A group of public rehabilitation hospitals is tendering for a powered trainer that moves a seated patient's ankle after injury or stroke. Therapists now do this by hand and cannot repeat or record it.

1. Volume: 100 a year, in small call-offs. Middle price class.
2. Patients: adults on ward chairs with seats 430 to 500 mm high. One machine serves the left or right foot, up to 105 mm broad. The ankle bone lies 60 to 75 mm above the sole and must sit within 6 mm of the machine's centre of motion.
3. Motion: 25 degrees foot up and 35 down; 35 inversion and 20 eversion; 25 rotation each way. Eversion past 30 degrees must be physically impossible for either foot.
4. Torque at the axes: 40 N m in flexion, 20 N m in the other two, for single strokes that fill up to a tenth of a session. Speed: 62 degrees/s in flexion, 80 in the others.
5. Load: a 6 kg leg and foot. Acceptance test: 500 N on the footplate.
6. One therapist sets it without tools: calf support 90 mm along the leg and 50 mm in height, leg slope from 20 degrees or less to 30 or more.
7. Base within 600 x 420 mm. Mass under 20 kg without its power supply.
8. IEC 60601-1. Patient and therapist can each stop all motion, even if one contact fails. The foot stays put when power fails, and can then be freed by hand.
9. Supply 100 to 240 V. USB to the ward's computer.
10. Surfaces are wiped with disinfectant; padding comes off for washing.
11. Hospital technicians repair it with hand tools from a small stock of spares.
12. The maker is a general equipment builder with machining, sheet, tube, welding, printing and plastics-forming shops. Outside suppliers offer casting, moulding, forging, heat treatment and coating.

The designer's answer:

**Where the ankle has to be**

A 450 mm seat puts the knee centre about 520 mm up. With a 400 mm shank sloping 21 degrees, the ankle lies 400 x sin 21 = 143 mm lower, at about 377 mm. I put the three axes through one point there, 378 mm above the floor. The support tube runs parallel to the shank, 216 mm below it.

The slope goes from 16 to 36 degrees in steps of 5, and the post rises 40 mm in steps of 20. At the lowest post this puts the knee at 480 mm (16 degrees) to 560 mm (26 degrees), and higher beyond.

**Loads that size the structure**

- 500 N along the shank, 216 mm above the tube: 108 N m about the tilt axis.
- The same push, 161 mm above the link's foot, with the peak flexion torque: 500 x 0.161 + 52 = 132 N m of twist in the link.

**Choices at the limits of the brief**

| Question | Taken | Weighed | Why it loses |
|---|---|---|---|
| Turning the foot | Three stacked drives, axes crossing in the ankle | Six-leg platform under the sole | The centre lies up to 75 mm above the sole, so at 35 degrees the plate must also shift 75 x sin 35 = 43 mm; no single stop can block eversion |
| Holding without power | Worm stage | Planetary gear with brake | Three brakes to house, wire and test; the worm pays with 60% of the power |
| Carrying the foot | Link on one side | Fork round both sides | A fork closes the way in for a stiff leg |
| Locking the slope | Face teeth | Friction faces | 108 N m at 20 mm radius is 5.4 kN; at a friction of 0.15, plain faces need 36 kN from a hand nut |

**One gear unit, used three times**

A small stock of spares asks for one gearcase, worm set and bearing set in all three joints. The output shafts (three kinds), the motors (two kinds) and the current limit set on the flexion drive's board differ. The worm has one start, the wheel 30 teeth, and I reckon 40% efficiency.

| Axis | Motor x head x worm | Rated / peak | Speed |
|---|---|---|---|
| Inversion, rotation | 0.095 x 20 x 0.9 x 30 x 0.4 | 20.5 / 26 N m | 8000 / 600 rpm = 80 degrees/s |
| Flexion | 0.38 x 10 x 0.95 x 30 x 0.4 | 43 / 52 N m | 3100 / 300 rpm = 62 degrees/s |

The lead angle is atan(1.6 / 22) = 4.2 degrees, so the worm locks from a friction of about 0.07. The wheel's pitch radius is 24 mm, so 52 N m puts 2.2 kN along the worm. Disc springs press its bearings on a load washer with 2.7 kN, so the washer reads thrust both ways. Two taper roller bearings carry each output shaft.

**From the tube to the sole**

Drive A sits in a welded yoke on the tube. The link is 7.94 mm plate with a 38 mm neck. The 132 N m give 132,000 / (0.29 x 38 x 7.94²) = 190 MPa of shear, or 330 MPa equivalent. Stainless 304 would yield at about 210, so the link is 42CrMo4, hardened and tempered.

Drive B stands beside the ankle. Its shaft comes out at both ends and carries two cranks, one on each side of the housing. The foot's push acts about 120 mm to one side; the pair takes that moment as opposed forces 98 mm apart.

The foot frame slides 20 mm in the cranks, with seats every 10 mm. The lined sole then lies 57, 67 or 77 mm from the axes, so an ankle 60 to 75 mm above the sole is never more than 5 mm too high or too low.

Eversion gets its own stop. A thumb screw goes into the right foot's or the left foot's hole and ends the motion at 25 degrees.

**Processes at 100 machines a year**

| Pieces | Material | Process, and what it asks |
|---|---|---|
| Floor frame | S235 tube and plate | Sawn, laser cut, welded, coated |
| Post, barrel, sleeve, tubes | Stainless 304 | Turned or sawn, welded, polished |
| Yoke | Stainless 304 plate | Laser cut, welded; holes drilled in a jig |
| Gearcases, cheeks | 6061 | Milled; 300 cases a year do not repay a casting die. One through bore lines up both bearing seats |
| Shafts, cranks, cam, stops | 42CrMo4 | Turned or milled; square holes broached |
| End plate, slides | 7075 | Milled |
| Seven drive covers | PA12 | Powder printed and painted; no moulds, so lips and bosses are free |
| Strap loops | Stainless 420 | Laser cut, bent soft, then hardened |
| Footplate; cradle, tray | 6061; 5052 | Laser cut, then bent or rolled |
| Control box cover | ABS | Vacuum formed; 3 degree walls and large radii |
| Pads | Closed-cell foam | Cut; held by hook and loop |

Motors, worm sets, bearings, seals, sensors, knobs, switches and the medical 24 V, 300 W adapter are bought.

**Stopping, wiring and cables**

Two relays in series feed the motor rail. Each stop button has one contact in each relay's coil circuit, so one failed contact leaves the other relay to open. The USB lead has an isolator.

A 5 mm cable with 24 V and CAN hangs in a free loop to each drive, and a bushing grips it at the housing. Spare cable inside cover B lets it be plugged in before the cover closes.

**Building and repairing it**

Weld and finish the frames. Build and preload the three gear units. Fit drive A in the yoke and hang the tube on the post. Add the link with drive B, then the foot frame with drive C, then footplate, cradle and straps. Covers come off with small screws, and each cable unplugs at the box. The box cover carries all its boards and is serviced on its back.

**Check against the brief**

| Need | Verdict |
|---|---|
| Price class | Not costed |
| Chairs, foot breadth, ankle height | Met: knee 480 to about 665 mm up, where these seats put it at 500 to 570; plate about 118 mm wide at the ball, for 105; within 5 mm in height, for 6. Fore and aft **missed for some**: the heel lip is fixed, 60 mm behind the axes, and 5 mm in height leaves √(6² - 5²) = 3.3 mm. Adults' heels differ by more, so the lip must be made to adjust |
| Flexion, rotation | Met: 30 up, 40 down; 30 each way, for 25, 35 and 25 |
| Inversion | Right foot met, 45; **left foot missed, 30**: its hard stop and limit switch must move past 35, with the link's clearance checked, and only together with the captive stop below, since a right foot everts that way |
| Eversion | Stopped at 25 with the thumb screw in that foot's hole; **missed if it is left out or in the other hole**, which nothing senses. A captive stop must replace the screw, and the drives stay dead unless it suits the foot strapped in; how that foot is sensed has to be worked out |
| Torque | **Missed at the ratings**: the 43 and 20.5 N m at the shafts rest on the 40% efficiency that I reckon with, and lifting the moving parts takes an estimated 3 to 5 N m of them, leaving 38 and 15.5 at worst. The strokes must draw on the peaks, which leave 52 - 5 = 47 and 26 - 5 = 21; efficiency to be tested |
| Speed | Met without margin up to the rated torque, at the motors' rated speeds: 62 and 80 degrees/s. **Missed above it**, where the full strokes lie (40 + 5 = 45 and 20 + 5 = 25 N m), since the motors slow: stronger ones must be chosen, or the buyer asked whether full speed and torque come together |
| Duty | Rated for 15% of a session in closed covers. A tenth at 25 N m heats the inversion motor like (25 / 20.5)² x 10 = 15% at its rating, so nothing is spare; to be tested |
| 6 kg leg, 500 N | 500 N **missed free-standing**, since the robot tips first; with the base held down, to be tested, above all the hand-tightened slope lock |
| Settings | Met: 100 mm for 90, 55 mm for 50, 16 to 36 degrees for 20 to 30 |
| Base | Met without the chair clamps: about 540 x 370 mm, 555 x 395 with its plugs, for 600 x 420. With the clamps, to be checked |
| Mass | 17 kg estimated, which leaves 3 kg for the clamps, guard, dampers, heel lip, captive stop and any stronger motors; to be weighed |
| IEC 60601-1, disinfectant | To be tested |
| Stops, hold and release | Two-channel stop, locking worms, straps that open by hand; to be tested |
| Supply, USB | Met: the adapter takes 100 to 240 V; a USB socket in the box, and a lead for the computer |
| Washing | Met: the pads peel off, and the straps draw out, since each closes by hook and loop round both its anchors; sewn round one, it would stay on the machine. The shortest far fold, the toe strap's, lies on the layer below over 37 mm; along the 43 mm from there to its bar the two part to about 6 mm, and grip only as far as they are pressed together. Its hold at the peak torque is to be tested |
| Repair, spares | To be tested: the joints share their gear parts, but a rebuilt unit needs its shims and preload set again |

**What stays open**

- The 500 N is a load for the structure. Free-standing, the robot tips at an estimated 140 N along the shank when empty, and at roughly 200 N with a 6 kg leg in it. The test needs the base held down. So does a pushing patient: hand clamps must join the base to the chair's front legs; their strength, mass and reach have to be worked out.
- Rods and cranks are bare. At 40 degrees of flexion and the shortest sole setting, the first rod passes the housing with 88 x cos 40 - 6.35 - 58 = 3 mm. Hands stay off while the drives are live. A guard must cover them through the whole stroke, yet leave the two knobs that set the sole in reach; it has no room between rod and housing, so its place has to be worked out.
- Rated torque on all axes would draw 3.9 + 6 + 3.9 = 13.8 A, and the peaks 5.1 + 7.8 + 5.1 = 18 A, from a 12.5 A supply, so the controller shares out 12 A. The buyer must be asked whether all axes need full torque at once; if so, the supply must grow.
- The torque reading drifts by an estimated 0.7 N m per 10 K; how to zero it as the unit warms has to be worked out.
- The slope is set with the leg out. With it in, the slackened tube drops, so the tilt needs a damper, whose force and place have to be worked out. So does the post: with its plunger pulled it can fall 41 mm, until the barrel is 0.5 mm from the socket's bush, where fingers may be.

**Still free to tip, pinch and over-evert**

None of these changes is in the model that follows. Each of them holds up its release.

design.py (build123d, millimetres) builds the pieces and their assembly, and ends with product, the parts list, where each made piece names the folder of its shop programs. Its other words: bodies: what moves as one, the first standing still; joins: how the copies of a body hold; joints: a tree, each at 0 in the pose drawn; stops: copies that meet at the end of a range; couples: gears, screws, belts and cables; springs: their two ends; cables: drawn only; order: each copy with the way it comes from, and how far; show: about six seconds of the product at work; beside: lies by the product; carries: the load of its use; yearly: how many are made in a year; spec: the ratings, loads, sizes and flows of such a product; drives: what moves each axis; tools: tool points with their payload. Part 1 of 5:

FILE: design.py
"""Three-axis ankle rehabilitation robot: a floor frame, a sloping leg support and three worm drives whose axes meet in the ankle."""
import functools
import math

from build123d import *


# ---- Axes and settings
HINGE_H = 115  # post head above the floor
TILT, TILT_RANGE = 21, (16, 36)  # slope of the support tube
TUBE_Y = -54  # support tube, beside the post
ANKLE = (-172, -41, 216)  # from the post head: along the tube, across it, above it
POSE = (43, -5, 5)  # inversion, flexion, rotation
WORK_RANGES, TRIP, OVERRUN = ((-30, 45), (-30, 40), (-30, 30)), 1, 2  # the controller's, and on to the limit switches and to the hard stops
RANGES = [(low - OVERRUN, high + OVERRUN) for low, high in WORK_RANGES]
EVERSION = 25  # where the side stop, set for the right or the left foot, ends the first axis
POST_STEP, POST_STEPS = 20, 3  # plunger holes
CRADLE_TRAVEL, RISER_TRAVEL, SOLE_TRAVEL, SOLE_STEP = (-52, 48), (-15, 40), (0, 20), 10

# ---- Stock and fasteners
PLATE, SHEET = 7.94, 3.42
PITCH = {3: 0.5, 4: 0.7, 5: 0.8, 6: 1, 8: 1.25, 10: 1.5}
CLEAR = {3: 3.4, 4: 4.5, 5: 5.5, 6: 6.6, 8: 8.5, 10: 11}
CSK = 2.24  # head of ISO 10642, in diameters
CAP_HEAD = {3: (5.5, 2.5), 4: (7, 3), 5: (8.5, 4), 6: (10, 5), 10: (16, 8)}  # ISO 4762: head, key
SMALL_KEY = {3: 2, 4: 2.5, 5: 3, 6: 4, 8: 5}
TAPPING_HEAD = {2.9: (5.5, 2.4), 3.5: (6.6, 2.9)}
DOWEL_D, DOWEL_L, DOWEL_TIGHT, DOWEL_SLIP = 4, 10, 3.98, 4.02
PIN_D, PIN_L, PIN_TIGHT, PIN_SLOT = 3, 8, 2.98, 3.04
SPACER_D, SPACER_H = 6, 6
BOARD_T, BOARD_HOLE = 1.6, 3.2

# ---- Gear unit, the same in all three housings: x toward the worm, y away from the motor, z along the output
# Matched worm set: ground worm, throated wheel. At 40 N m its flanks bear 410 MPa; it is 40 % efficient, and locks from a friction of 0.07.
MODULE, TEETH, WORM_D, PRESSURE = 1.6, 30, 22, 20
LEAD, WHEEL_D = math.pi * MODULE, MODULE * TEETH
CENTRES = (WORM_D + WHEEL_D) / 2
BACKLASH = 0.12  # half of it on the worm
WHEEL_FACE, WHEEL_RIM, HUB_D, HUB_Z, WHEEL_BORE = 14, 26.4, 30, 8, 26
KEY_B, KEY_FLOOR, KEY_TOP = 6, 10.1, 16.3  # DIN 6885 B 6 x 6, as long as the hub; its keyway stays above the journals
WORM_HALF, WORM_JOURNALS, WORM_SHOULDER, WORM_NOSE = 13, (15.01, 14.98), 17, 32  # k5 at the motor, g6 at the far end
WORM_ROOT, WORM_TIP = WORM_D / 2 - 1.2 * MODULE, WORM_D / 2 + MODULE
WORM_BEARING = (15, 28, 7, 19.2)  # 7902: bore, outside, width, inner ring
WORM_TOP = WORM_SHOULDER + WORM_BEARING[2]
WORM_NECK, WORM_BORE, WORM_RELIEF, WORM_GRIP, MOTOR_KEY = 14.5, 8.02, 10.5, 20, 2
# Two disc springs press the worm bearings' outer rings, and the slit spacer between them, on the load washer with 2.7 kN; the balls carry none of it.
# The washer reads the worm's whole thrust, 42 N a N m, either way, up to 2.2 kN. 10 K of warmth shifts its zero by 0.7 N m.
LOAD_SHIM = 1  # a pack of 0.4 to 1.8, chosen in steps of 0.05 until the washer reads 2.7 +-0.1 kN with the motor screwed down
DISC_D, DISC_BORE, DISC_T, DISC_FREE, DISC_SQUEEZE, DISC_GUIDE = 25, 12.2, 1.5, 2.05, 0.38, 25.4  # DIN 2093 A 25
DISC_H, WORM_SHIM, WORM_GIVE = DISC_FREE - DISC_SQUEEZE, 0.5, 0.5  # a hard shim lies on either side of the springs
BEARING_SPACER_D, BEARING_SPACER_BORE, BEARING_SPACER_SLIT, BEARING_SPACER_PIN = 27.95, 25.6, 15, 15
WORM_PLAY = 0.03  # the spacer is ground this much longer than its worm holds the two outer rings apart
FAR_TOP = WORM_TOP + WORM_PLAY
SHAFT_BEARING = (20, 37, 12, 9)  # taper roller bearing 32904: bore, outside, width, cup; the pair stands 2.2 times the foot's 500 N with the peak torque
CUP_BACK = HUB_Z + SHAFT_BEARING[2]
SPIGOT_Z, CAGE_ROOM = CUP_BACK - SHAFT_BEARING[3], 32.5
SHAFT_D, SQUARE, SQUARE_ROUND, SQUARE_HOLE, END_THREAD, LEAD_IN = 20, 14, 18, 14.04, 16, 20  # square to DIN 79; lead-in for the seal to DIN 3760
JOURNAL_D, BEARING_SEAT = 20.01, 37.02  # k6, and H7: the cups slide in
SEAL_D, SEAL_W = 30, 4
CASE_X, CASE_Y, CASE_Z, CASE_R = (-29.5, 55), (-35, 31), 21.5, 5
CAVITY_D, SPIGOT_D = 54, 53.98  # H7/h6, drawn with its mean play: one bore through the gearcase holds both bearing seats in line
WORM_SEAT, DISC_FLOOR = WORM_TOP + WORM_SHIM + WORM_GIVE, FAR_TOP + 2 * (WORM_SHIM + DISC_H)
LEAD_SLOT_X, LEAD_SLOT_W, LEAD_SLOT_DEEP = 12.5, 5, 5.5  # way out for the load washer's lead
CHEEK_BACK, CHEEK_Y, MOUNT_FRONT, SENSOR_FRONT = -28.5, 29, 38, 44
SENSOR_Z, SHOULDER_Z, PAD_Z = 25.5, 26.5, 29.5
PAD_X, PAD_Y = 27, 28
CHEEK_SCREWS = [(x, y) for x in (-22, 22) for y in (-22, 22)]
CHEEK_THREAD, CHEEK_CBORE, CHEEK_SUNK = 7.5, 8, 4.2
CHEEK_DOWEL, DOWEL_DEEP = (33, -2.5), 5
MOUNT_SCREWS = [(x, y) for x in (-17, 17) for y in (-16, 16)]
MOUNT_THREAD = 10
MOTOR_SIDE, MOTOR_FLANGE, MOTOR_PILOT, PILOT_H, MOTOR_SHAFT = 40, 5, 30, 2, 8  # 40 mm servo flange
MOTOR_SCREWS = [(23 * math.cos(math.radians(a)), 23 * math.sin(math.radians(a))) for a in (45, 135, 225, 315)]
MOTOR_THREAD, MOTOR_LEAD, MOTOR_ROOM = 8, 50, 1
SHORT_MOTOR, LONG_MOTOR = (37, 30), (33, 117)  # lengths of planetary head and motor
# Behind each cup lies a shim pack of 0.2 to 0.7: that under the mount cheek sets the wheel on the worm's plane, the other the end play.
SHAFT_SHIM, SHAFT_PLAY = 0.5, 0.03
LOAD_WASHER_H = -CASE_Y[0] - PILOT_H - WORM_TOP - LOAD_SHIM
WHEEL_SIDE_SCREWS = [(22, 6), (-22, -6)]  # y, z on the gearcase's ends, for covers
WORM_SIDE_SCREWS = [(y, z) for y in (12, -12) for z in (-16, 16)]
TOP_SCREW, COVER_THREAD = (49, 16), 8
VANE_Z, VANE_T, VANE_R, VANE_HUB, VANE_GAP = 26, 5, 20, 28, 122
VANE_PIN_Z, VANE_PIN_DEEP, VANE_NOTCH = 28, 5, 15.5  # the pin in the shaft clocks the vane and carries it
MAGNET_D, MAGNET_BORE, MAGNET_H = 30, 24, 4
SWITCH_R, SWITCH_L, SWITCH_W, SWITCH_H, SWITCH_SCREW_R = 21, 20, 8, 6.5, 35.5
SWITCH_PEG_R, SWITCH_PEG_D, SWITCH_PEG_HOLE = 29.5, 2, 2.1
SWITCH_ANGLES = ((15, -30), (30, -20), (30, -30))  # the vane's edges reach them just past the ends of the working range
ANGLE_BOARD_X, ANGLE_BOARD_Y = (-29, -15.8), 16
ANGLE_SCREWS, ANGLE_SOCKET = [(-20.2, -12), (-20.2, 12)], (-24.9, 0)
BOARD_THREAD = 5.4
DRIVE_BOARD, DRIVE_BOARD_X = (40, 52), -9
BRIDGE_AT, HEAT_BOSS, HEAT_BOSS_H, HEAT_PAD_T = (0.5, -1.5), 8, 5, 1.2  # a boss of the gearcase squeezes the pad under the bridge
DRIVE_SCREWS = [(x, y) for x in (-14, 14) for y in (-17, 17)]
DRIVE_SOCKETS = {"supply": (-13, 5), "motor": (13, 0), "limit 1": (-3.8, 22), "limit 2": (3.8, 22), "angle": (-4.2, -22), "load": (5, -22)}
WASHER_D, WASHER_T = 22, 4  # on the shafts' ends
DOG_Z, DOG_T, DOG_R, DOG_TIP, DOG_GAP, DOG_ROOT, DOG_PLAY, DOG_RELIEF = 30, 6.5, 12, 16.5, 54, 1.7, 0.5, 3.6  # the gap: half the angle between its two lobes, at the front

# ---- Housings, in their gear unit's coordinates
WALL, EDGE_R, CORNER_R, SEAM, LIP = 2.4, 6, 7, 0.3, 2
A_Z = 4  # middle of gear unit A above the tube
A_X, A_Y, A_HALF, A_SEAM = (-34, CASE_X[1] + SHEET + WALL), (-106, 56), 44, 0
A_SCREWS = [(y, z) for y in (39, 3, -33) for z in (-28, 31)]
A_PLATE, A_CABLE = (-37, 43, -32, 35), (-20, 24)
B_Y = 169.5  # middle of gear unit B from the ankle
B_X, B_TOP, B_BOTTOM, B_OUT, B_SEAM, B_CAP = (-39, 58), 34, -127, -45.5, 29, -3
B_MOTOR_X, B_MOTOR_END = 10, -205
B_STEP, B_STEP_DEEP = (50, 22, 21), 1.2  # the cap's inner top corner is set back beyond this x, y and z
B_SCREWS, B_SUNK = [(y, z) for y in (14, -22, -58) for z in (18, -38)], 1.2
B_PLATE, B_CABLE = (-63, 27, -42, 22), (-22, 5)
B_INSERTS, INSERT_D, INSERT_L = [(-20, -36), (-3, -56)], 5, 6
C_X = 119  # middle of gear unit C from the ankle; its worm lies toward the heel, and its motor toward housing B
C_ENDS, C_FAR, C_OUT, C_IN, C_SEAM = (-57, 58), -72, -38.5, PAD_Z - 0.5, -6
C_NEAR = 34
C_MOTOR_X, C_MOTOR_END = 12, -107  # the motor's cover, under the end plate's block
C_POCKET, C_POCKET_W, C_POCKET_DEEP = (-12, 6), 10, 1.3  # inside both shells, over the angle board's socket and plug
C_STEP, C_STEP_DEEP = (-44, 12, -26), 1  # the near toe corner is set back beyond this x, y and z
C_CABLE, C_BUSH_BOSS, C_BUSH_RISE = (45, 5), 17, 6

# ---- Strain relief bushing at each housing
BUSH_HOLE = 10  # panel hole, diameter
BUSH_FLATS = 9  # panel hole, across its two flats
BUSH_PANEL = 2  # thickest panel; the thinnest is 0.8
BUSH_HEAD = 13  # head, largest width
BUSH_HEAD_T = 5.6  # head stands out from the panel
BUSH_LENGTH = 14  # length in all
BUSH_CORD_W = 5  # cord width
BUSH_CORD_H = 5  # cord height; equal to the width if round
BUSH_TAIL, CABLE_D = BUSH_LENGTH - BUSH_HEAD_T, BUSH_CORD_W

# ---- Floor frame
RAIL, RAIL_WALL, RAIL_R, RAIL_X, RAIL_Y = 25.4, 1.5, 2.5, (-390, 77), 133
FOOT_D, FOOT_H = 20, 3
RAIL_Z, DECK = FOOT_H + RAIL / 2, FOOT_H + RAIL
CROSS_X, VENT_D = (-80, -360), 3  # under the box
RAIL_SCREWS, RAIL_HOLE, TAPPING_PILOT = (62, 72), 3.8, 2.8
TRAY_SCREWS = (-330, -110)
END_L, END_W, END_PLUG, END_BOSS, END_BOSS_L, END_SEAT = 56, 27, 24, 25, 46, 10
BAR_X, BAR_D, BAR_WALL, GRIP_D, GRIP_END_D, GRIP_L, FERRULE_D, FERRULE_L = 122, 19.05, 1.5, 29, 23, 100, 22.225, 17
FEET = [(x, y) for x in (-370, BAR_X) for y in (-RAIL_Y, RAIL_Y)] + [(0, 0)]
POST_PLATE_W, RIB_T, RIB_END = 70, 4.76, 14  # two ribs lead the post's moment into the cross tube's top

# ---- Post and its head
SOCKET_D, SOCKET_BORE, SOCKET_TOP = 47.625, 35, 89
POST_BUSH_D, POST_BUSH_BORE, POST_BUSH_BOTTOM, POST_BUSH_COLLAR, POST_BUSH_COLLAR_H = 35.06, 31.7, 14, 42, 2.5  # the post slides in acetal
SOCKET_FLAT, SPOT_D = 22.4, 16
POST_D, POST_BORE, POST_BOTTOM = 31.5, 25.4, 13
PLUNGER_Z, PLUNGER_PIN, PLUNGER_TRAVEL, PLUNGER_BODY, T_HANDLE_X, T_HANDLE_L, T_HANDLE_D = 70, 6, 5, 36, 57, 54, 13
GUIDE_SLOT = 6.1  # for the guide screws of carriage and riser
GUIDE_Z, POST_SLOT, POST_SPARE = 78, 6.4, 1  # the post's guide is wide and long enough for the plunger to find each hole
BARREL_D, BARREL_HALF, SEAT_DEPTH, POST_EAR = 44, 30, 15, 17  # the post is coped to the barrel, and ends this far under its axis
PILOT_D, PILOT_BUSH_D, PILOT_BUSH_L = 18, 20, 8  # the sleeve's pilot turns in two lined bushes
FACE_TEETH, TEETH_R, TOOTH_CREST, TOOTH_RUN_OUT, TEETH_RECESS = 72, 18.5, 0.3, 2, 1  # they lock the tilt every 5 degrees, and part when the cap is backed off a turn
SLEEVE_END, DRAW_THREAD = -77, 20
TILT_PIN_R, TILT_PIN_D, TILT_PIN_TIGHT, TILT_PIN_DEEP, TILT_PIN_L, SPRING_PIN_L, TILT_SLOT_W = 14.5, 6, 5.98, 15.5, 24, 30, 6.2
# A left-hand torsion spring in the barrel bears the arm: 19 N m of its 21 at the lowest tilt, 10 of its 13 at the highest. Its ends abut a pin of the sleeve and the collar's lug,
# so the load opens it (1100 MPa) against the chamber, whose friction of 3 N m holds the rest. The tilt is set without the leg
SPRING_WIRE, SPRING_COILS, SPRING_PITCH, SPRING_WOUND = 5.9, 5.5, 6.5, 39  # 0.43 N m a degree; wound so many degrees at the tilt drawn
CHAMBER_D, COLLAR_L, COLLAR_LUG_H, COLLAR_LUG, SPANNER_HOLE = 36, 8.8, 5.5, 50, 4  # the collar is wound with a pin spanner, then screwed to the barrel
CAP_D, CAP_H, CAP_CBORE, CAP_SUNK, CAP_RELIEF = 48, 28, 20.4, 15, 2.5
SPINDLE_D, SPINDLE_PITCH, SPINDLE_BORE, SPINDLE_HEAD, SPINDLE_HEAD_T, CAP_TURNS = 16, 1.5, 10.5, 20, 3, 1  # the cap is a nut on the spindle, whose head stops it
FLUTES, FLUTE_D, FLUTE_DEEP, FLUTE_L = 30, 5.556, 0.7, 14
TUBE_D, TUBE_WALL, TUBE_SEAT, TUBE_END = 31.75, 2, 32, -470

# ---- Yoke that carries drive A between the two tubes
YOKE_X, YOKE_Y, YOKE_WAIST, YOKE_W, YOKE_T = (-26.5, 45), (-103, 52), -36, 50, 9.53
YOKE_ENDS, YOKE_END_T = (YOKE_Y[0], 36), (YOKE_T, 12.7)  # toward the knee and toward the post
TUBE_AT = (ANKLE[1] - TUBE_Y, -A_Z)  # the tubes' axis in gear unit A: x, z
LOWER_TUBE = (ANKLE[0] + YOKE_ENDS[1] + 2, -SEAT_DEPTH)
UPPER_TUBE = (TUBE_END, ANKLE[0] + YOKE_ENDS[0] + YOKE_END_T[0] - 2)
MOTOR_CUT = CENTRES - MOTOR_SIDE / 2 - MOTOR_ROOM - TUBE_AT[0]  # from the tube's axis: beyond it the motor passes the yoke's end and the upper tube
# The side stop is screwed into one of two radial holes in the floor's edge, and reaches between the stop dog's lobes. It stands in the right foot's.
SIDE_STOP_ANGLE, SIDE_STOP_SEAT, YOKE_NOSE = 17, 30, -30.5
SIDE_STOP_L, SIDE_STOP_TIP, SIDE_STOP_TIP_L, SIDE_STOP_NECK, SIDE_STOP_NECK_L, SIDE_STOP_HEAD, SIDE_STOP_HEAD_T = 16, 4, 3.5, 11, 10, 22, 6

# ---- Link from the first axis to housing B
LINK_Z, LINK_NECK, LINK_W, LINK_TAPER, LINK_TOP, LINK_R, LINK_BEND = -161, 38, 54, (30, 90), 30, 5, 30
LINK_Y = B_Y - PAD_Z  # outer face of the upright
LINK_HUB_Z = (36, ANKLE[2] + LINK_Z - A_Z)
LINK_DOWEL_R, LINK_DOWEL_DEEP, LINK_DOWEL_HOLE, LINK_HOLE = 14, 4, 4.1, 22
# One M8 10.9, at 19 kN, draws the hub on a keyed 1:10 taper and the link on the hub's rim; both stay shut to 140 N m
TAPER_D, TAPER, TAPER_GAP, HUB_RELIEF, HUB_RELIEF_DEEP = 19.6, 1 / 10, 0.5, 30, 0.3
TAPER_KEY_B, TAPER_KEY_L, TAPER_KEY_FLOOR, TAPER_KEY_TOP = 4, 12, 6.9, 11.1  # DIN 6885 A 4 x 4
HUB_CHAMFER = 5  # keeps the hub's steel out of the field between the ring magnet and the angle sensor
CAM_Z, CAM_T, CAM_R, CAM_TIP, CAM_W, CAM_ANGLE = 38, 6.5, 15, 26, 9, 137.5
STOP_R = 22
STOP_SPREAD = math.degrees(math.asin((CAM_W + CAP_HEAD[5][0] + 0.04) / 2 / STOP_R))
STOP_ANGLES = (CAM_ANGLE - RANGES[1][1] - STOP_SPREAD, CAM_ANGLE - RANGES[1][0] + STOP_SPREAD)
STOP_SCREWS = [(STOP_R * math.cos(math.radians(a)), STOP_R * math.sin(math.radians(a))) for a in STOP_ANGLES]

# ---- Cranks and foot frame
ARM_T, CRANK_R, CRANK_W, SLIDE_W, TONGUE_T = 10, 14, 34, 26, 6
INNER_Z, OUTER_Z = CAM_Z + CAM_T, 47.5  # each crank's face toward housing B, from the gear unit's middle
INNER_ARM, OUTER_ARM = (26, 58), (40, 74)  # star knob, end of the channel's walls
TONGUE_X, CRANK_END = 19, 74  # both tongues bear on their cranks between the same two ends; greased, the frame slides when the footplate is pulled or pushed
SEAT_D, SEAT_ANGLE, SEAT_NOSE, KNOB_WASHER, KNOB_WASHER_D = 9.5, 60, 2, 1.6, 12  # each knob's cone locks in one of three seats along its slot
CHANNEL_W, KNOB_SLOT = 26.1, 6.1
RODS, ROD_D, ROD_BORE, ROD_SEAT, ROD_SUNK, ROD_CBORE = (88, 125), 12.7, 6.6, 2, 6, 11
SLIDE_PLAY, ROD_SHIM = 0.1, 0.5  # a shim pack of 0.2 to 0.8 under each rod is chosen for this play between the coated cranks
ROD_L = INNER_Z + OUTER_Z + 2 * ROD_SEAT - SLIDE_PLAY - ROD_SHIM
HOLLOW_D, HOLLOW_BORE, HOLLOW_L, HOLLOW_TIGHT, HOLLOW_SLIP = 8, 6.3, 10, 7.98, 8.02  # a hollow dowel round each rod's screw takes the flexion torque
ARM_Y, END_X, END_T = B_Y - INNER_Z - ARM_T, C_X - PAD_Z, 8  # faces on which the end plate lies: the inner slide's and the gear unit's
BLOCK_X, BLOCK_Y, BLOCK_TOE, BLOCK_NOSE, BLOCK_ROOT, ROD_THREAD = (END_X - END_T, 132), 96, 2 - C_FAR, 108, 8, 15.5  # the block at its end
BLOCK_Z = (1 - C_MOTOR_X, SLIDE_W / 2)  # a millimetre and more from cover C
CORNER_SCREW = (92, 104)
END_PLATE_END, END_PLATE_HALF, END_PLATE_NECK = -30, 29, (28, 61)

# ---- Footplate: x toward the toes, z toward the foot
SOLE_X, SOLE_T = 62, 4.76  # the plate's top from the ankle centre
TOE_TIP, TOE_CORNER, TOE_R, HEEL_W = 180, (158, 61), 14, 104
HEEL_BEND, HEEL_H, LINER_T, LINER_EDGE = 12, 34, 5, 2.5
HEEL_BACK = 60  # from the axes to the lined heel lip: an adult's heel behind the ankle
HEEL_X = HEEL_BEND - LINER_T - HEEL_BACK
TAPE_L, TAPE_W, TAPE_T, SOLE_TAPES = 40, 16, 1.5, (-28, 90, 150)  # hook and loop: liner and pad peel off for washing
CARRIER_D, CARRIER_T, CARRIER_BOSS, CARRIER_RECESS = 46, 10, 24, 5
CARRIER_L = C_X - DOG_Z - DOG_T - SOLE_X - SOLE_T
CARRIER_SCREWS = [(x, y) for x in (-12, 12) for y in (-12, 12)]
LUG_BAR, LUG_THREAD, LUG_SCREWS = 12.7, 10, (-30, 30)
TOE_LUG = {"x": 62, "span": 120, "leg": 35, "lean": 18}
HEEL_LUG = {"x": -44, "span": 110, "leg": 70, "lean": 34}
LOOP_T, LOOP_BEND, LOOP_W, LOOP_OUT, LOOP_BAR, LOOP_BAR_W, LOOP_SLOT, LOOP_WINDOW, LOOP_EYE, LOOP_R, LOOP_CORNER = 2.28, 3.5, 48, 21, 10, 4, 5.5, 8, 7, 4, 1
STRAP_T, STRAP_WRAP, STRAP_GAP, FOOT_STRAP_W, CALF_STRAP_W, STRAP_PLAY = 3, 3, 0.5, 38, 52, 2

# ---- Calf support, from the middle of its carriage
CARRIAGE_AT, CARRIAGE_X, CARRIAGE_HALF, CARRIAGE_TOP = -385, (-36, 35), 24, 40
CARRIAGE_KNOB_X = 9
RISER_AT, RISER_D, RISER_BORE, RISER_BOSS, RISER_Z = (-20, 30), 19.05, 19.3, 16, (-50, 116)
LOCK_Z, LOCK_PLAIN, LOCK_TIP, LOCK_SLOT_DEEP = 27, 24, 6, 2
HANDLE_D, HANDLE_L, HANDLE_NECK = 17, 56, 9
CRADLE_Y, CRADLE_Z, CRADLE_T, CRADLE_BEND, CRADLE_RIM = TUBE_Y, 118, 3.42, 40, 62  # the riser sets the calf's middle from 45 under the axes to 10 over them
CRADLE_SCREWS, CRADLE_TAPES = [(x, y) for x in (-40, 35) for y in (-6, 6)], (-12, 60)
SADDLE_X, SADDLE_W = (-54, 44), 28
UPPER_WINGS, LOWER_WINGS, WING_W, WING_R, WING_WRAP = (-45, 64), (48, 54), 63, 4, 57  # x and half span of each strap; height of its loops
PAD_X_RANGE, PAD_FLAT, PAD_T, PAD_BEND, PAD_RIM = (-86, 93), (25, 7), 6, 28, 68

# ---- Control box
BOX_X, BOX_HALF, BOX_R, BOX_TOP, BOX_WALL, BOX_DRAFT = (-402, -58), (188, 169), (70, 22), 78, 3, 3
BOX_RIM = DECK + 0.5  # it hangs on the tray, clear of the rails
BOX_WAIST, BOX_SHOULDER, BOX_NOSE = 56, 32, 15  # where the top starts to round, and how far in it rounds at the sides and the post end
BUTTONS = [(x, -126) for x in (-331, -310, -278, -246)]
KNOBS = [(x, -106) for x in (-310, -278, -246)]
LAMPS = [(x, -86) for x, _ in KNOBS] + [(-323, -72), (-310, -74)]
RESET_BUTTON = (-247, 140)
BUTTON_HOLE, POT_HOLE, LAMP_HOLE, SOCKET_HOLE, JACK_HOLE, STOP_HOLE = 10.5, 7.3, 3, 12.2, 6.2, 16.5
PORT_Z, JACK_X, USB_X, INLET_X, SWITCH_X = 44, -314, -296, -237, -208
USB_CUT, SWITCH_CUT = (12, 8), (19.2, 13)
WALL_SWELL = 0.2  # the formed side walls run this much thicker than the top; sockets and screw heads seat on it
OUTLETS_Y = (-104, -82, -32)
STOP_BUTTON, HAND_SOCKET_Y = (-340, 90), 100  # the operator's stop on the top, the socket for the patient's in the knee end
TRAY_T, TRAY_BEND, TRAY_FLANGE, TRAY_GAP = 1.9, 2, 23, 1
TRAY_FLANGES = ((-70, 70), (35, 115))  # at the far end and the post end
BOX_SCREWS, BOX_SCREW_Z, BOX_SCREW_HOLE, BOX_SCREW_PILOT = ((-50, 50), (50, 100)), 43, 3.2, 2.3
PANEL_BOARD, PANEL_DROP, PANEL_SOCKET, POT_LUGS = (-340, -234, -136, -62), 10, (-262, -70), 9.6
# The main board hangs face down under the top, so that every lead stays inside the cover, which is wired and serviced on its back
MAIN_BOARD, MAIN_AT, BOSS_D, BOSS_H = (130, 90), (-168, -10), 15.8, 10
MAIN_SCREWS = [(x, y) for x in (-60, 60) for y in (-40, 40)]
MAIN_SOCKETS = {"inlet": (-6, 36), "usb": (-42, 38), "jack": (-58, 22), "hand switch": (-58, -26), "panel": (-58, 0), "stop": (-43, -38), "reset": (-27, -38),
                "drive 1": (56, 22), "drive 2": (56, 0), "drive 3": (56, -22)}
ADAPTER, ADAPTER_AT, ADAPTER_TURN = (190, 72, 35), (-185, 242), -21
FERRITE_D, FERRITE_L, FERRITE_OUT = 16, 30, 45  # on its lead

UP, DOWN = (Align.CENTER, Align.CENTER, Align.MIN), (Align.CENTER, Align.CENTER, Align.MAX)
FLIP = Rot(180, 0, 0)


# ---------------------------------------------------------------- Features that many pieces share
def polar(r, angle):
    return (r * math.cos(math.radians(angle)), r * math.sin(math.radians(angle)))


def block(x0, x1, y0, y1, z0, z1, mode=Mode.ADD):
    with Locations((x0, y0, z0)):
        Box(x1 - x0, y1 - y0, z1 - z0, align=Align.MIN, mode=mode)


def disc(d, z0, z1, mode=Mode.ADD):
    with Locations((0, 0, z0)):
        Cylinder(d / 2, z1 - z0, align=UP, mode=mode)


def hole(d, depth):
    """Down from the work plane."""
    Cylinder(d / 2, depth, align=DOWN, mode=Mode.SUBTRACT)


def tap_drill(d):
    return round(d - PITCH[d] + 0.01, 1)


def tapped(d, depth):
    """A blind thread, drilled two pitches deeper."""
    hole(d, depth)
    hole(tap_drill(d), depth + 2 * PITCH[d])


def reamed(d, depth):
    """A blind dowel hole, drilled a millimetre deeper."""
    hole(d, depth)
    hole(round(d - 0.2, 1), depth + 1)


def countersunk(d, depth, sunk=0):
    hole(CLEAR[d], depth)
    if sunk:
        hole(CSK * d + 0.3, sunk)
    with Locations((0, 0, -sunk)):
        Cone(CLEAR[d] / 2, CSK * d / 2, (CSK * d - CLEAR[d]) / 2, align=DOWN, mode=Mode.SUBTRACT)


def facing(origin, normal, x_dir):
    return Plane(origin=origin, x_dir=x_dir, z_dir=normal).location


def outline(corners, plane=Plane.XY):
    """A sketch from corners (x, y), or (x, y, radius)."""
    with BuildSketch(plane) as sketch:
        points = [corner[:2] for corner in corners]
        area = sum(a[0] * b[1] - a[1] * b[0] for a, b in zip(points, points[1:] + points[:1]))
        Polygon(*(points if area > 0 else points[::-1]), align=None)
        for x, y, *radius in corners:
            if radius:
                fillet(sketch.vertices().sort_by_distance((x, y, 0))[0], radius[0])
    return sketch.sketch


def oblong(x0, x1, y0, y1, r):
    return [(x0, y0, r), (x1, y0, r), (x1, y1, r), (x0, y1, r)]


def both_sides(half):
    """Corners of an outline that is symmetric about x, from those on its +y side."""
    return half + [(x, -y, *radius) for x, y, *radius in half[::-1] if y]


def broken(profile):
    """A turned profile of (r, z), or (r, z, chamfer), with its chamfers drawn."""
    points = []
    for k, (r, z, *size) in enumerate(profile):
        if not size:
            points.append((r, z))
            continue
        for other in (profile[k - 1], profile[(k + 1) % len(profile)]):
            step = size[0] / math.dist((r, z), other[:2])
            points.append((r + (other[0] - r) * step, z + (other[1] - z) * step))
    return points


def turned(profile):
    revolve(outline(broken(profile), Plane.XZ), Axis.Z)


def sector(r, start, end):
    with BuildSketch() as sketch:
        with BuildLine():
            rim = CenterArc((0, 0), r, start, end - start)
            Polyline(rim @ 1, (0, 0), rim @ 0)
        make_face()
    return sketch.sketch


def bent(inner, thickness, angle=90, leg=0):
    """Section of a sheet that leaves the origin along +x, underside at y = 0, bends up and runs on for leg."""
    outer = inner + thickness
    with BuildSketch() as sketch:
        with Locations((0, outer)):
            add(sector(outer, -90, angle - 90))
            Circle(inner, mode=Mode.SUBTRACT)
            if leg:
                with Locations(Rot(0, 0, angle - 90) * Pos(inner, 0)):
                    Rectangle(thickness, leg, align=Align.MIN)
    return sketch.sketch


def square_hole(z0, z1):
    block(-SQUARE_HOLE / 2, SQUARE_HOLE / 2, -SQUARE_HOLE / 2, SQUARE_HOLE / 2, z0, z1, Mode.SUBTRACT)


def dog_window(swing):
    """The opening in which a stop dog turns: its lobes meet the flanks of one tooth, whose roots are relieved."""
    flanks = (swing[1] - DOG_GAP + 0.1, swing[0] + DOG_GAP - 0.1)
    with BuildSketch() as window:
        Circle(DOG_TIP + DOG_PLAY)
        add(sector(2 * DOG_TIP, *flanks), mode=Mode.SUBTRACT)
        Circle(DOG_R + DOG_ROOT)
        with Locations(*[Rot(0, 0, angle) * Pos(DOG_TIP + DOG_PLAY, side * DOG_RELIEF / 2) for angle, side in zip(flanks, (-1, 1))]):
            Circle(DOG_RELIEF / 2)
    return window.sketch


# ---------------------------------------------------------------- Gear unit
CASE_OUTLINE = [(CASE_X[0], CASE_Y[0], 2), (CASE_X[1], CASE_Y[0], 2), (CASE_X[1], CASE_Y[1], CASE_R), (CASE_X[0], CASE_Y[1], CASE_R)]
MOTOR_FACE = facing((CENTRES, CASE_Y[0], 0), (0, -1, 0), (1, 0, 0))
DRIVE_BOARD_FACE = facing((DRIVE_BOARD_X, CASE_Y[0], 0), (0, -1, 0), (1, 0, 0))
SPACER_PIN_AT = facing((CASE_X[1], BEARING_SPACER_PIN, 0), (1, 0, 0), (0, 1, 0))
CASE_TOP = facing((TOP_SCREW[0], CASE_Y[1], TOP_SCREW[1]), (0, 1, 0), (1, 0, 0))


def wheel_side(x, spots):
    """Places on a wall at x that looks away from the worm."""
    return [facing((x, y, z), (-1, 0, 0), (0, 1, 0)) for y, z in spots]


def worm_side(x, spots):
    return [facing((x, y, z), (1, 0, 0), (0, 1, 0)) for y, z in spots]


def make_gearcase():
    with BuildPart() as case:
        extrude(outline(CASE_OUTLINE), CASE_Z, both=True)
        disc(CAVITY_D, -CASE_Z, CASE_Z, Mode.SUBTRACT)
        chamfer(case.edges().filter_by(GeomType.CIRCLE).filter_by(lambda e: abs(e.radius - CAVITY_D / 2) < 0.01), 0.4)
        with Locations(MOTOR_FACE):
            hole(MOTOR_PILOT, PILOT_H + 0.5)
            hole(WORM_BEARING[1], WORM_SEAT - CASE_Y[0])  # H7 for both worm bearings
            hole(DISC_GUIDE, DISC_FLOOR - CASE_Y[0])
            with Locations(*MOTOR_SCREWS):
                tapped(3, MOTOR_THREAD)
        with BuildSketch(Plane(MOTOR_FACE)):
            SlotCenterPoint(((LEAD_SLOT_X - CENTRES) / 2, 0), (0, 0), LEAD_SLOT_W)
        extrude(amount=-LEAD_SLOT_DEEP, mode=Mode.SUBTRACT)
        with Locations(DRIVE_BOARD_FACE):
            with Locations(BRIDGE_AT):
                Box(HEAT_BOSS, HEAT_BOSS, HEAT_BOSS_H, align=UP)
            with Locations(*DRIVE_SCREWS):
                tapped(3, BOARD_THREAD)
        with Locations(SPACER_PIN_AT):
            hole(PIN_TIGHT, PIN_L)
        with Locations(Pos(0, 0, CASE_Z), FLIP * Pos(0, 0, CASE_Z)):
            with Locations(*CHEEK_SCREWS):
                tapped(4, CHEEK_THREAD)
            with Locations(CHEEK_DOWEL):
                reamed(DOWEL_TIGHT, DOWEL_DEEP)
        with Locations(*wheel_side(CASE_X[0], WHEEL_SIDE_SCREWS), *worm_side(CASE_X[1], WORM_SIDE_SCREWS), CASE_TOP):
            tapped(3, COVER_THREAD)
    return case.part


PAD_OUTLINE = oblong(-PAD_X, PAD_X, -PAD_Y, PAD_Y, 3)


def cheek_flange(front):
    return outline(oblong(CHEEK_BACK, front, -CHEEK_Y, CHEEK_Y, 4), Plane.XY.offset(CASE_Z))


def cheek_blank(front, face_z, top_z, shim):
    """Flange, spigot, cup seat, room for the cage and seal bore (H8) of either cheek. The flange lies on liquid gasket."""
    seat, seal = BEARING_SEAT / 2, SEAL_D / 2
    extrude(cheek_flange(front), face_z - CASE_Z)
    if top_z > face_z:
        extrude(outline(PAD_OUTLINE, Plane.XY.offset(face_z)), top_z - face_z)
    turned([(0, SPIGOT_Z), (SPIGOT_D / 2, SPIGOT_Z, 1), (SPIGOT_D / 2, CASE_Z), (0, CASE_Z)])
    shoulder = CUP_BACK + shim
    room = [(0, SPIGOT_Z), (seat + 0.4, SPIGOT_Z), (seat, SPIGOT_Z + 0.4), (seat, shoulder), (CAGE_ROOM / 2, shoulder), (CAGE_ROOM / 2, CASE_Z),
            (seal + 0.4, CASE_Z), (seal, CASE_Z + 0.4), (seal, top_z), (0, top_z)]
    revolve(outline(room, Plane.XZ), Axis.Z, mode=Mode.SUBTRACT)
    with Locations((0, 0, top_z)):
        with Locations(*CHEEK_SCREWS):
            hole(CLEAR[4], top_z - CASE_Z)
        with Locations(CHEEK_DOWEL):
            hole(DOWEL_SLIP, top_z - CASE_Z)


def make_mount_cheek():
    with BuildPart() as cheek:
        cheek_blank(MOUNT_FRONT, SHOULDER_Z, PAD_Z, SHAFT_SHIM)
        with Locations((0, 0, PAD_Z)):
            with Locations(*CHEEK_SCREWS):
                hole(CHEEK_CBORE, CHEEK_SUNK)
            with Locations(*MOUNT_SCREWS):
                tapped(5, MOUNT_THREAD)
    return cheek.part


SWITCH_SCREWS, SWITCH_PEGS = [[polar(r, angle) for angle in sorted({a for pair in SWITCH_ANGLES for a in pair})] for r in (SWITCH_SCREW_R, SWITCH_PEG_R)]


def make_sensor_cheek():
    with BuildPart() as cheek:
        cheek_blank(SENSOR_FRONT, SENSOR_Z, SENSOR_Z, SHAFT_SHIM + SHAFT_PLAY)
        with Locations((0, 0, SENSOR_Z)):
            with Locations(*SWITCH_SCREWS):
                hole(3, SENSOR_Z - CASE_Z)  # M3
            with Locations(*SWITCH_PEGS):
                hole(SWITCH_PEG_HOLE, SENSOR_Z - CASE_Z)
            with Locations(*ANGLE_SCREWS):
                tapped(3, BOARD_THREAD)
    return cheek.part


BEARING_SPACER_ENDS = (-WORM_SHOULDER, WORM_SHOULDER + WORM_PLAY)


def spacer_profile(low, high):
    return [(BEARING_SPACER_BORE / 2, low), (BEARING_SPACER_D / 2, low, 0.3), (BEARING_SPACER_D / 2, high, 0.3), (BEARING_SPACER_BORE / 2, high)]


def spacer_notch():
    with BuildSketch(Plane.YZ) as notch:
        SlotCenterPoint((0, WORM_SHOULDER), (0, BEARING_SPACER_PIN - 1), PIN_SLOT + 0.2)
    return notch.sketch


def make_bearing_spacer():
    """Between the worm bearings' outer rings. The wheel reaches through its slit, and a pin in its notch keeps it so."""
    with BuildPart() as spacer:
        turned(spacer_profile(*BEARING_SPACER_ENDS))
        block(-BEARING_SPACER_D, 0, -BEARING_SPACER_SLIT / 2, BEARING_SPACER_SLIT / 2, *BEARING_SPACER_ENDS, Mode.SUBTRACT)
        extrude(spacer_notch(), BEARING_SPACER_D, mode=Mode.SUBTRACT)
    return spacer.part


# Each shaft from its middle: (form, start, end) on the mounting side and on the sensor side.
CLAMP_GAP = 0.3
INVERSION_SHAFT = (("square", DOG_Z, DOG_Z + DOG_T - CLAMP_GAP), ("taper", LINK_HUB_Z[0], LINK_HUB_Z[1] - TAPER_GAP))
FLEXION_SHAFT = (("square", CAM_Z, INNER_Z + ARM_T - WASHER_T - CLAMP_GAP), ("square", OUTER_Z, OUTER_Z + ARM_T - WASHER_T - CLAMP_GAP))
ROTATION_SHAFT = (("square", DOG_Z, DOG_Z + DOG_T + CARRIER_L - CARRIER_RECESS - CLAMP_GAP), ("plain", VANE_Z + VANE_T + MAGNET_H, VANE_Z + VANE_T + MAGNET_H))
END_SCREW = {"square": 6, "taper": 8}
TAPER_KEY_Z = sum(INVERSION_SHAFT[1][1:]) / 2
VANE_TURNS = [VANE_GAP / 2 - swing[1] - TRIP + pair[1] for swing, pair in zip(WORK_RANGES, SWITCH_ANGLES)]  # from the wheel's key
VANE_PINS = [Rot(0, 0, turn) * facing((0, JOURNAL_D / 2, VANE_PIN_Z), (0, 1, 0), (1, 0, 0)) for turn in VANE_TURNS]


def shaft_half(form, start, end, stock):
    """From the wheel's seat outward: journal, lead-in cone and end."""
    journal, root = JOURNAL_D / 2 + stock, TAPER_D / 2 + stock if form == "taper" else SQUARE_ROUND / 2
    tip = {"square": [(root, end, 0.5)], "taper": [(root - (end - start) * TAPER / 2, end, 0.5)], "plain": []}[form]
    return [(WHEEL_BORE / 2 - 0.01, HUB_Z, 0.3), (journal, HUB_Z), (journal, start - (journal - root) / math.tan(math.radians(LEAD_IN))), (root, start), *tip, (0, end)]


def shaft_profile(ends, stock=0):
    return [(r, -z, *edge) for r, z, *edge in shaft_half(*ends[1], stock)[::-1]] + shaft_half(*ends[0], stock)


def output_shaft(ends, pin):
    with BuildPart() as shaft:
        turned(shaft_profile(ends))
        block(KEY_FLOOR, WHEEL_BORE, -KEY_B / 2, KEY_B / 2, -HUB_Z, HUB_Z, Mode.SUBTRACT)
        for side, (form, start, end) in zip((Pos(), FLIP), ends):
            if form == "square":
                with Locations(side), PolarLocations(0, 4):
                    block(SQUARE / 2, SHAFT_D, -SHAFT_D, SHAFT_D, start, end, Mode.SUBTRACT)
            if form == "taper":
                with BuildSketch(Plane.YZ.offset(TAPER_KEY_FLOOR)), Locations((0, -TAPER_KEY_Z)):
                    SlotOverall(TAPER_KEY_L, TAPER_KEY_B, rotation=90)
                extrude(amount=TAPER_KEY_B, mode=Mode.SUBTRACT)
            if form in END_SCREW:
                with Locations(side * Pos(0, 0, end)):
                    tapped(END_SCREW[form], END_THREAD)
        with Locations(FLIP * pin):
            reamed(PIN_TIGHT, VANE_PIN_DEEP)
    return shaft.part


def make_inversion_shaft():
    return output_shaft(INVERSION_SHAFT, VANE_PINS[0])


def make_flexion_shaft():
    return output_shaft(FLEXION_SHAFT, VANE_PINS[1])


def make_rotation_shaft():
    return output_shaft(ROTATION_SHAFT, VANE_PINS[2])


VANE_BORE, VANE_SEAT = JOURNAL_D + 0.03, MAGNET_BORE - 0.06
VANE_PROFILE = [(VANE_BORE / 2, 0, 0.3), (VANE_R, 0), (VANE_R, VANE_T), (VANE_SEAT / 2, VANE_T), (VANE_SEAT / 2, VANE_T + MAGNET_H, 0.3), (VANE_BORE / 2, VANE_T + MAGNET_H, 0.3)]
VANE_SCREW = facing((-VANE_R, 0, VANE_T / 2), (-1, 0, 0), (0, 1, 0))


def vane_gap():
    with BuildSketch() as gap:
        add(sector(VANE_R + 8, -VANE_GAP / 2, VANE_GAP / 2))
        Circle(VANE_HUB / 2, mode=Mode.SUBTRACT)
        fillet(gap.vertices().sort_by_distance((0, 0, 0))[:2], 3.5)
    return gap.sketch


VANE_NOTCH_DEEP = VANE_PIN_Z + PIN_D / 2 - VANE_Z


def vane_notch():
    with BuildSketch() as notch:
        SlotCenterPoint((0, SHAFT_D / 2), (0, VANE_NOTCH - PIN_SLOT / 2), PIN_SLOT)
    return notch.sketch


def make_vane():
    """Carries the angle sensor's magnet; the edges of its gap trip the limit switches."""
    with BuildPart() as vane:
        turned(VANE_PROFILE)
        extrude(vane_gap(), VANE_T, mode=Mode.SUBTRACT)
        extrude(vane_notch(), VANE_NOTCH_DEEP, mode=Mode.SUBTRACT)
        with Locations(VANE_SCREW):
            hole(3, VANE_R - SHAFT_D / 2 + 1)  # M3 set screw
    return vane.part


def make_stop_dog():
    """Its front gap straddles the window's tooth; the flanks of the rear one lie along the side stop's tip when they meet it."""
    rear = EVERSION + SIDE_STOP_ANGLE
    with BuildPart() as dog:
        with BuildSketch() as lobed:
            Circle(DOG_TIP)
            add(sector(2 * DOG_TIP, -DOG_GAP, DOG_GAP), mode=Mode.SUBTRACT)
            with Locations(((SIDE_STOP_TIP / 2 + 0.02) / math.sin(math.radians(rear)), 0)):
                add(sector(2 * DOG_TIP, 180 - rear, 180 + rear), mode=Mode.SUBTRACT)
            Circle(DOG_R)
            fillet([v for v in lobed.vertices() if abs(math.hypot(v.X, v.Y) - DOG_R) < 0.01 and abs(v.Y) > 1], DOG_ROOT)
        extrude(amount=DOG_T)
        square_hole(0, DOG_T)
    return dog.part


SIDE_STOP_TOP = SIDE_STOP_NECK_L + SIDE_STOP_HEAD_T
SIDE_STOP_PROFILE = [(0, -SIDE_STOP_L), (SIDE_STOP_TIP / 2, -SIDE_STOP_L, 0.3), (SIDE_STOP_TIP / 2, SIDE_STOP_TIP_L - SIDE_STOP_L), (3, SIDE_STOP_TIP_L + 1 - SIDE_STOP_L), (3, 0),
                     (SIDE_STOP_NECK / 2, 0, 0.3), (SIDE_STOP_NECK / 2, SIDE_STOP_NECK_L), (SIDE_STOP_HEAD / 2, SIDE_STOP_NECK_L, 0.5), (SIDE_STOP_HEAD / 2, SIDE_STOP_TOP, 0.5), (0, SIDE_STOP_TOP)]


def make_side_stop():
    """A knurled M6 thumb screw with a dog point."""
    with BuildPart() as screw:
        turned(SIDE_STOP_PROFILE)
    return screw.part


def make_stop_cam():
    with BuildPart() as cam:
        with BuildSketch() as lobed:
            Circle(CAM_R)
            with Locations(Rot(0, 0, CAM_ANGLE)):
                add(outline(both_sides([(0, CAM_W / 2), (CAM_TIP, CAM_W / 2, 2)])))
            fillet([v for v in lobed.vertices() if abs(math.hypot(v.X, v.Y) - CAM_R) < 0.01 and v.Y > 1], 2)
        extrude(amount=CAM_T)
        square_hole(0, CAM_T)
    return cam.part


WASHER_PROFILE = [(CLEAR[6] / 2, 0), (WASHER_D / 2, 0, 0.3), (WASHER_D / 2, WASHER_T, 0.4), (CSK * 3, WASHER_T), (CLEAR[6] / 2, WASHER_T - CSK * 3 + CLEAR[6] / 2)]


def make_end_washer():
    with BuildPart() as washer:
        turned(WASHER_PROFILE)
    return washer.part


def circuit_board(x0, x1, y0, y1, screws):
    with BuildPart() as board:
        extrude(outline(oblong(x0, x1, y0, y1, 2)), BOARD_T)
        for spot in screws:
            with Locations((*spot, BOARD_T)):
                hole(BOARD_HOLE, BOARD_T)
    return board.part


def make_angle_board():
    return circuit_board(*ANGLE_BOARD_X, -ANGLE_BOARD_Y, ANGLE_BOARD_Y, ANGLE_SCREWS)


def make_drive_board():
    return circuit_board(-DRIVE_BOARD[0] / 2, DRIVE_BOARD[0] / 2, -DRIVE_BOARD[1] / 2, DRIVE_BOARD[1] / 2, DRIVE_SCREWS)


def make_main_board():
    return circuit_board(-MAIN_BOARD[0] / 2, MAIN_BOARD[0] / 2, -MAIN_BOARD[1] / 2, MAIN_BOARD[1] / 2, MAIN_SCREWS)


def make_panel_board():
    """It hangs under the panel by its three potentiometers."""
    with BuildPart() as board:
        add(circuit_board(*PANEL_BOARD, []))
        with BuildSketch(), Locations(*KNOBS), Locations((-POT_LUGS / 2, 0), (POT_LUGS / 2, 0)):
            SlotOverall(1.8, 1.1, rotation=90)
        extrude(amount=BOARD_T, mode=Mode.SUBTRACT)
    return board.part


# ---------------------------------------------------------------- Housings
HOUSINGS = {  # outline, the plane it lies in, and its two ends
    "A": ([(A_X[0], A_Y[0]), (A_X[1], A_Y[0]), (A_X[1], A_Y[1]), (A_X[0], A_Y[1])], Plane.XY, -A_HALF, A_HALF),
    "B": ([(B_X[0], B_BOTTOM), (B_MOTOR_X, B_BOTTOM), (B_MOTOR_X, B_MOTOR_END), (B_X[1], B_MOTOR_END), (B_X[1], B_TOP), (B_X[0], B_TOP)], Plane.XY, B_OUT, PAD_Z),
    "C": ([(C_ENDS[0], C_FAR), (C_MOTOR_X, C_FAR), (C_MOTOR_X, C_MOTOR_END), (C_ENDS[1], C_MOTOR_END), (C_ENDS[1], C_NEAR), (C_ENDS[0], C_NEAR)], Plane.XY, C_OUT, C_IN),
}
FAR = 300
A_BUSH = facing((A_CABLE[0], A_Y[1], A_CABLE[1]), (0, 1, 0), (1, 0, 0))

B_BUSH = facing((B_CABLE[0], B_BOTTOM, B_CABLE[1]), (0, -1, 0), (1, 0, 0))
C_BUSH = Pos(*C_CABLE, C_OUT - C_BUSH_RISE) * FLIP
C_NEAR_SCREW = CASE_TOP * Pos(0, 0, C_NEAR - CASE_Y[1])
YOKE_FLOOR = Pos(0, 0, -PAD_Z - YOKE_T)
SIDE_STOPS = [Rot(0, 0, side * SIDE_STOP_ANGLE) * facing((-SIDE_STOP_SEAT, 0, YOKE_T / 2), (-1, 0, 0), (0, 1, 0)) for side in (1, -1)]  # on the yoke's floor: right foot, left foot


def inset_corners(corners, insets):
    """A counter-clockwise outline with each side moved in by its inset."""
    moved = []
    for k, corner in enumerate(corners):
        before, after = Vector(*corner) - Vector(*corners[k - 1]), Vector(*corners[(k + 1) % len(corners)]) - Vector(*corner)
        before, after = before.normalized(), after.normalized()
        point = Vector(*corner) + (after * insets[k - 1] - before * insets[k]) / before.cross(after).Z
        moved.append((point.X, point.Y))
    return moved


@functools.cache
def housing(name, inset):
    """The rounded body of a housing, or what lies inset inside it."""
    corners, plane, low, high = HOUSINGS[name]
    radii = [2 + inset if corner in ((B_MOTOR_X, B_BOTTOM), (C_MOTOR_X, C_FAR)) else CORNER_R - inset for corner in corners]
    with BuildPart() as body:
        extrude(outline([(*c, r) for c, r in zip(inset_corners(corners, [inset] * len(corners)), radii)], plane.offset(low + inset)), high - low - 2 * inset)
        ends = body.faces().filter_by(plane)
        fillet(ends[0].edges() + ends[1].edges(), EDGE_R - inset)
    return body.part


def region(*boxes, without=()):
    with BuildPart() as room:
        for box in boxes:
            block(*box)
        for box in without:
            block(*box, Mode.SUBTRACT)
    return room.part


def between(x0, x1, y0=-FAR, y1=FAR):
    return (x0, x1, y0, y1, -FAR, FAR)


def grown(box):
    return tuple(v + (SEAM if k % 2 else -SEAM) for k, v in enumerate(box))


def shell(name, kept, rebate=None, lip=None):
    """The part of a housing's wall that lies in kept. At the seam, one shell's lip lies under the other's rebate."""
    add(housing(name, 0) & kept)
    if rebate:
        add(housing(name, WALL / 2 - 0.1) & rebate, mode=Mode.SUBTRACT)
    if lip:
        add(housing(name, WALL / 2 + 0.1) & lip)
    add(housing(name, WALL), mode=Mode.SUBTRACT)


def screw_bosses(places, length, sunk=0):
    """Countersunk holes in a wall, on bosses that reach what the screws go into."""
    with Locations(*places):
        if length > WALL:
            disc(7.5, -length, -WALL / 2)
        countersunk(3, length, sunk)


def bush_seat(place):
    """A hole with two flats, in a wall that is thinned from inside."""
    with BuildSketch(Plane(place)) as opening:
        Circle(BUSH_HOLE / 2)
        Rectangle(BUSH_HOLE, BUSH_FLATS, mode=Mode.INTERSECT)
    extrude(opening.sketch, -WALL, mode=Mode.SUBTRACT)
    with Locations(place):
        disc(BUSH_HEAD, -WALL - 0.1, -BUSH_PANEL, Mode.SUBTRACT)


A_TONGUES = (A_SEAM - LIP - 1, TUBE_AT[0], -FAR, FAR, TUBE_AT[1] - 20, TUBE_AT[1] + 20)  # they close the tubes' slots


def housing_a_openings():
    with Locations(facing((TUBE_AT[0], FAR, TUBE_AT[1]), (0, 1, 0), (1, 0, 0))):
        hole(TUBE_D + 1.6, 2 * FAR)
    disc(LINK_NECK + 1.5, 0, A_HALF, Mode.SUBTRACT)


def make_cover_a_rear():
    with BuildPart() as cover:
        shell("A", region(between(-FAR, A_SEAM), A_TONGUES), rebate=region(between(A_SEAM - LIP - SEAM, FAR), without=[A_TONGUES]))
        housing_a_openings()
        screw_bosses(wheel_side(A_X[0], WHEEL_SIDE_SCREWS), CASE_X[0] - A_X[0])
        bush_seat(A_BUSH)
        with Locations(YOKE_FLOOR), Locations(*SIDE_STOPS):
            disc(SIDE_STOP_NECK + 0.8, 0, SIDE_STOP_NECK_L, Mode.SUBTRACT)
    return cover.part


def make_cover_a_front():
    with BuildPart() as cover:
        slots = [grown(A_TONGUES)]
        shell("A", region(between(A_SEAM + SEAM, FAR), without=slots), lip=region(between(A_SEAM - LIP, A_SEAM + 1), without=slots))
        housing_a_openings()
        screw_bosses(worm_side(A_X[1], A_SCREWS), WALL)
    return cover.part


B_WINDOW = (-PAD_X - SEAM, B_SEAM + 1, -PAD_Y - SEAM, PAD_Y + SEAM, 0, FAR)  # the gear unit's pad comes through to the link
B_TONGUE = (0, B_SEAM + SEAM, -14, 14, -FAR, 0)  # closes the shaft's slot


def make_cover_b_main():
    with BuildPart() as cover:
        kept = region(between(-FAR, B_SEAM, B_BOTTOM), without=[between(B_MOTOR_X - 2 - SEAM, FAR, -FAR, B_BOTTOM + EDGE_R + SEAM), B_WINDOW, grown(B_TONGUE)])
        shell("B", kept, rebate=region(between(B_SEAM - LIP - SEAM, FAR)))
        disc(SHAFT_D + 1, B_OUT, 0, Mode.SUBTRACT)
        screw_bosses(wheel_side(B_X[0], B_SCREWS), CASE_X[0] - SHEET - B_X[0], B_SUNK)
        with Locations(*B_INSERTS):
            disc(9, CASE_Z + 0.5, PAD_Z - 1)
            disc(INSERT_D, CASE_Z, PAD_Z, Mode.SUBTRACT)
        bush_seat(B_BUSH)
    return cover.part


def make_cover_b_cap():
    with BuildPart() as cover:
        kept = region(between(B_SEAM + SEAM, FAR, B_CAP), B_TONGUE, (PAD_X + SEAM, B_SEAM + 1, B_CAP, PAD_Y, 0, FAR))
        shell("B", kept, lip=region(between(B_SEAM - LIP, B_SEAM + 1, B_CAP), without=[(0, PAD_X + SEAM, *B_WINDOW[2:])]))
        disc(SHAFT_D + 1, B_OUT, 0, Mode.SUBTRACT)
        screw_bosses(worm_side(B_X[1], WORM_SIDE_SCREWS[:2]), B_X[1] - CASE_X[1])
        add(region((B_STEP[0], FAR, B_STEP[1], FAR, B_STEP[2], FAR)) - housing("B", B_STEP_DEEP), mode=Mode.SUBTRACT)
    return cover.part


def make_cover_b_motor():
    """Slides up over the long motor."""
    with BuildPart() as cover:
        top = B_CAP - SEAM
        kept = region(between(B_SEAM + SEAM, FAR, -FAR, top), between(B_MOTOR_X - 2, FAR, -FAR, B_BOTTOM + EDGE_R), (PAD_X + SEAM, B_SEAM + 1, -PAD_Y, top, 0, FAR), without=[grown(B_TONGUE)])
        shell("B", kept, lip=region(between(B_SEAM - LIP, B_SEAM + 1, B_BOTTOM, top), without=[(0, PAD_X + SEAM, *B_WINDOW[2:]), grown(B_TONGUE)]))
        screw_bosses(worm_side(B_X[1], WORM_SIDE_SCREWS[2:]), B_X[1] - CASE_X[1])
    return cover.part


C_WINDOW = (-PAD_X - SEAM, PAD_X + SEAM, -PAD_Y - SEAM, PAD_Y + SEAM, 0, FAR)
C_SOCKET_ROOM = (ANGLE_SOCKET[0] - C_POCKET_W / 2, ANGLE_SOCKET[0] + C_POCKET_W / 2, *C_POCKET, C_OUT + WALL - C_POCKET_DEEP, 0)


def make_cover_c_front():
    """It holds the cable, and goes on first: the plug is put in while the board is still open."""
    with BuildPart() as cover:
        shell("C", region(between(-FAR, FAR, C_SEAM), without=[C_WINDOW]), rebate=region(between(-FAR, FAR, -FAR, C_SEAM + LIP + SEAM)))
        add(region((-FAR, C_STEP[0], C_STEP[1], FAR, -FAR, C_STEP[2])) - housing("C", C_STEP_DEEP), mode=Mode.SUBTRACT)
        block(*C_SOCKET_ROOM, Mode.SUBTRACT)
        screw_bosses(worm_side(C_ENDS[1], WORM_SIDE_SCREWS[:2]), C_ENDS[1] - CASE_X[1])
        screw_bosses([C_NEAR_SCREW], C_NEAR - CASE_Y[1])
        with Locations(C_BUSH):
            disc(C_BUSH_BOSS, -C_BUSH_RISE - WALL / 2, 0)
            disc(BUSH_HEAD, -C_BUSH_RISE - WALL - 1, -BUSH_PANEL, Mode.SUBTRACT)
        bush_seat(C_BUSH)
    return cover.part


def make_cover_c_rear():
    """Slides on over the motor."""
    with BuildPart() as cover:
        shell("C", region(between(-FAR, FAR, -FAR, C_SEAM - SEAM), without=[C_WINDOW]), lip=region(between(-FAR, FAR, C_SEAM - 1, C_SEAM + LIP), without=[C_WINDOW]))
        block(*C_SOCKET_ROOM, Mode.SUBTRACT)
        screw_bosses(worm_side(C_ENDS[1], WORM_SIDE_SCREWS[2:]), C_ENDS[1] - CASE_X[1])
    return cover.part


def cover_plate(sides, own_screws, cover_screws):
    """Lies on one end of the gearcase and takes the six screws of a cover."""
    with BuildPart() as plate:
        extrude(outline(oblong(*sides, 3)), SHEET)
        with Locations((0, 0, SHEET)):
            with Locations(*own_screws):
                countersunk(3, SHEET)
            with Locations(*cover_screws):
                hole(3, SHEET)  # M3
    return plate.part


def mirrored(spots):
    return [(x, -y) for x, y in spots]


COVER_PLATE_A = (A_PLATE, WORM_SIDE_SCREWS, A_SCREWS)
COVER_PLATE_B = ((*B_PLATE[:2], -B_PLATE[3], -B_PLATE[2]), mirrored(WHEEL_SIDE_SCREWS), mirrored(B_SCREWS))


def make_cover_plate_a():
    return cover_plate(*COVER_PLATE_A)


def make_cover_plate_b():
    return cover_plate(*COVER_PLATE_B)


# ---------------------------------------------------------------- Floor frame
CROSS_HALF = RAIL_Y - RAIL / 2


def square_tube(x0, x1):
    with BuildSketch(Plane.YZ.offset(x0)) as section:
        RectangleRounded(RAIL, RAIL, RAIL_R)
        RectangleRounded(RAIL - 2 * RAIL_WALL, RAIL - 2 * RAIL_WALL, RAIL_R - RAIL_WALL, mode=Mode.SUBTRACT)
    extrude(section.sketch, x1 - x0)
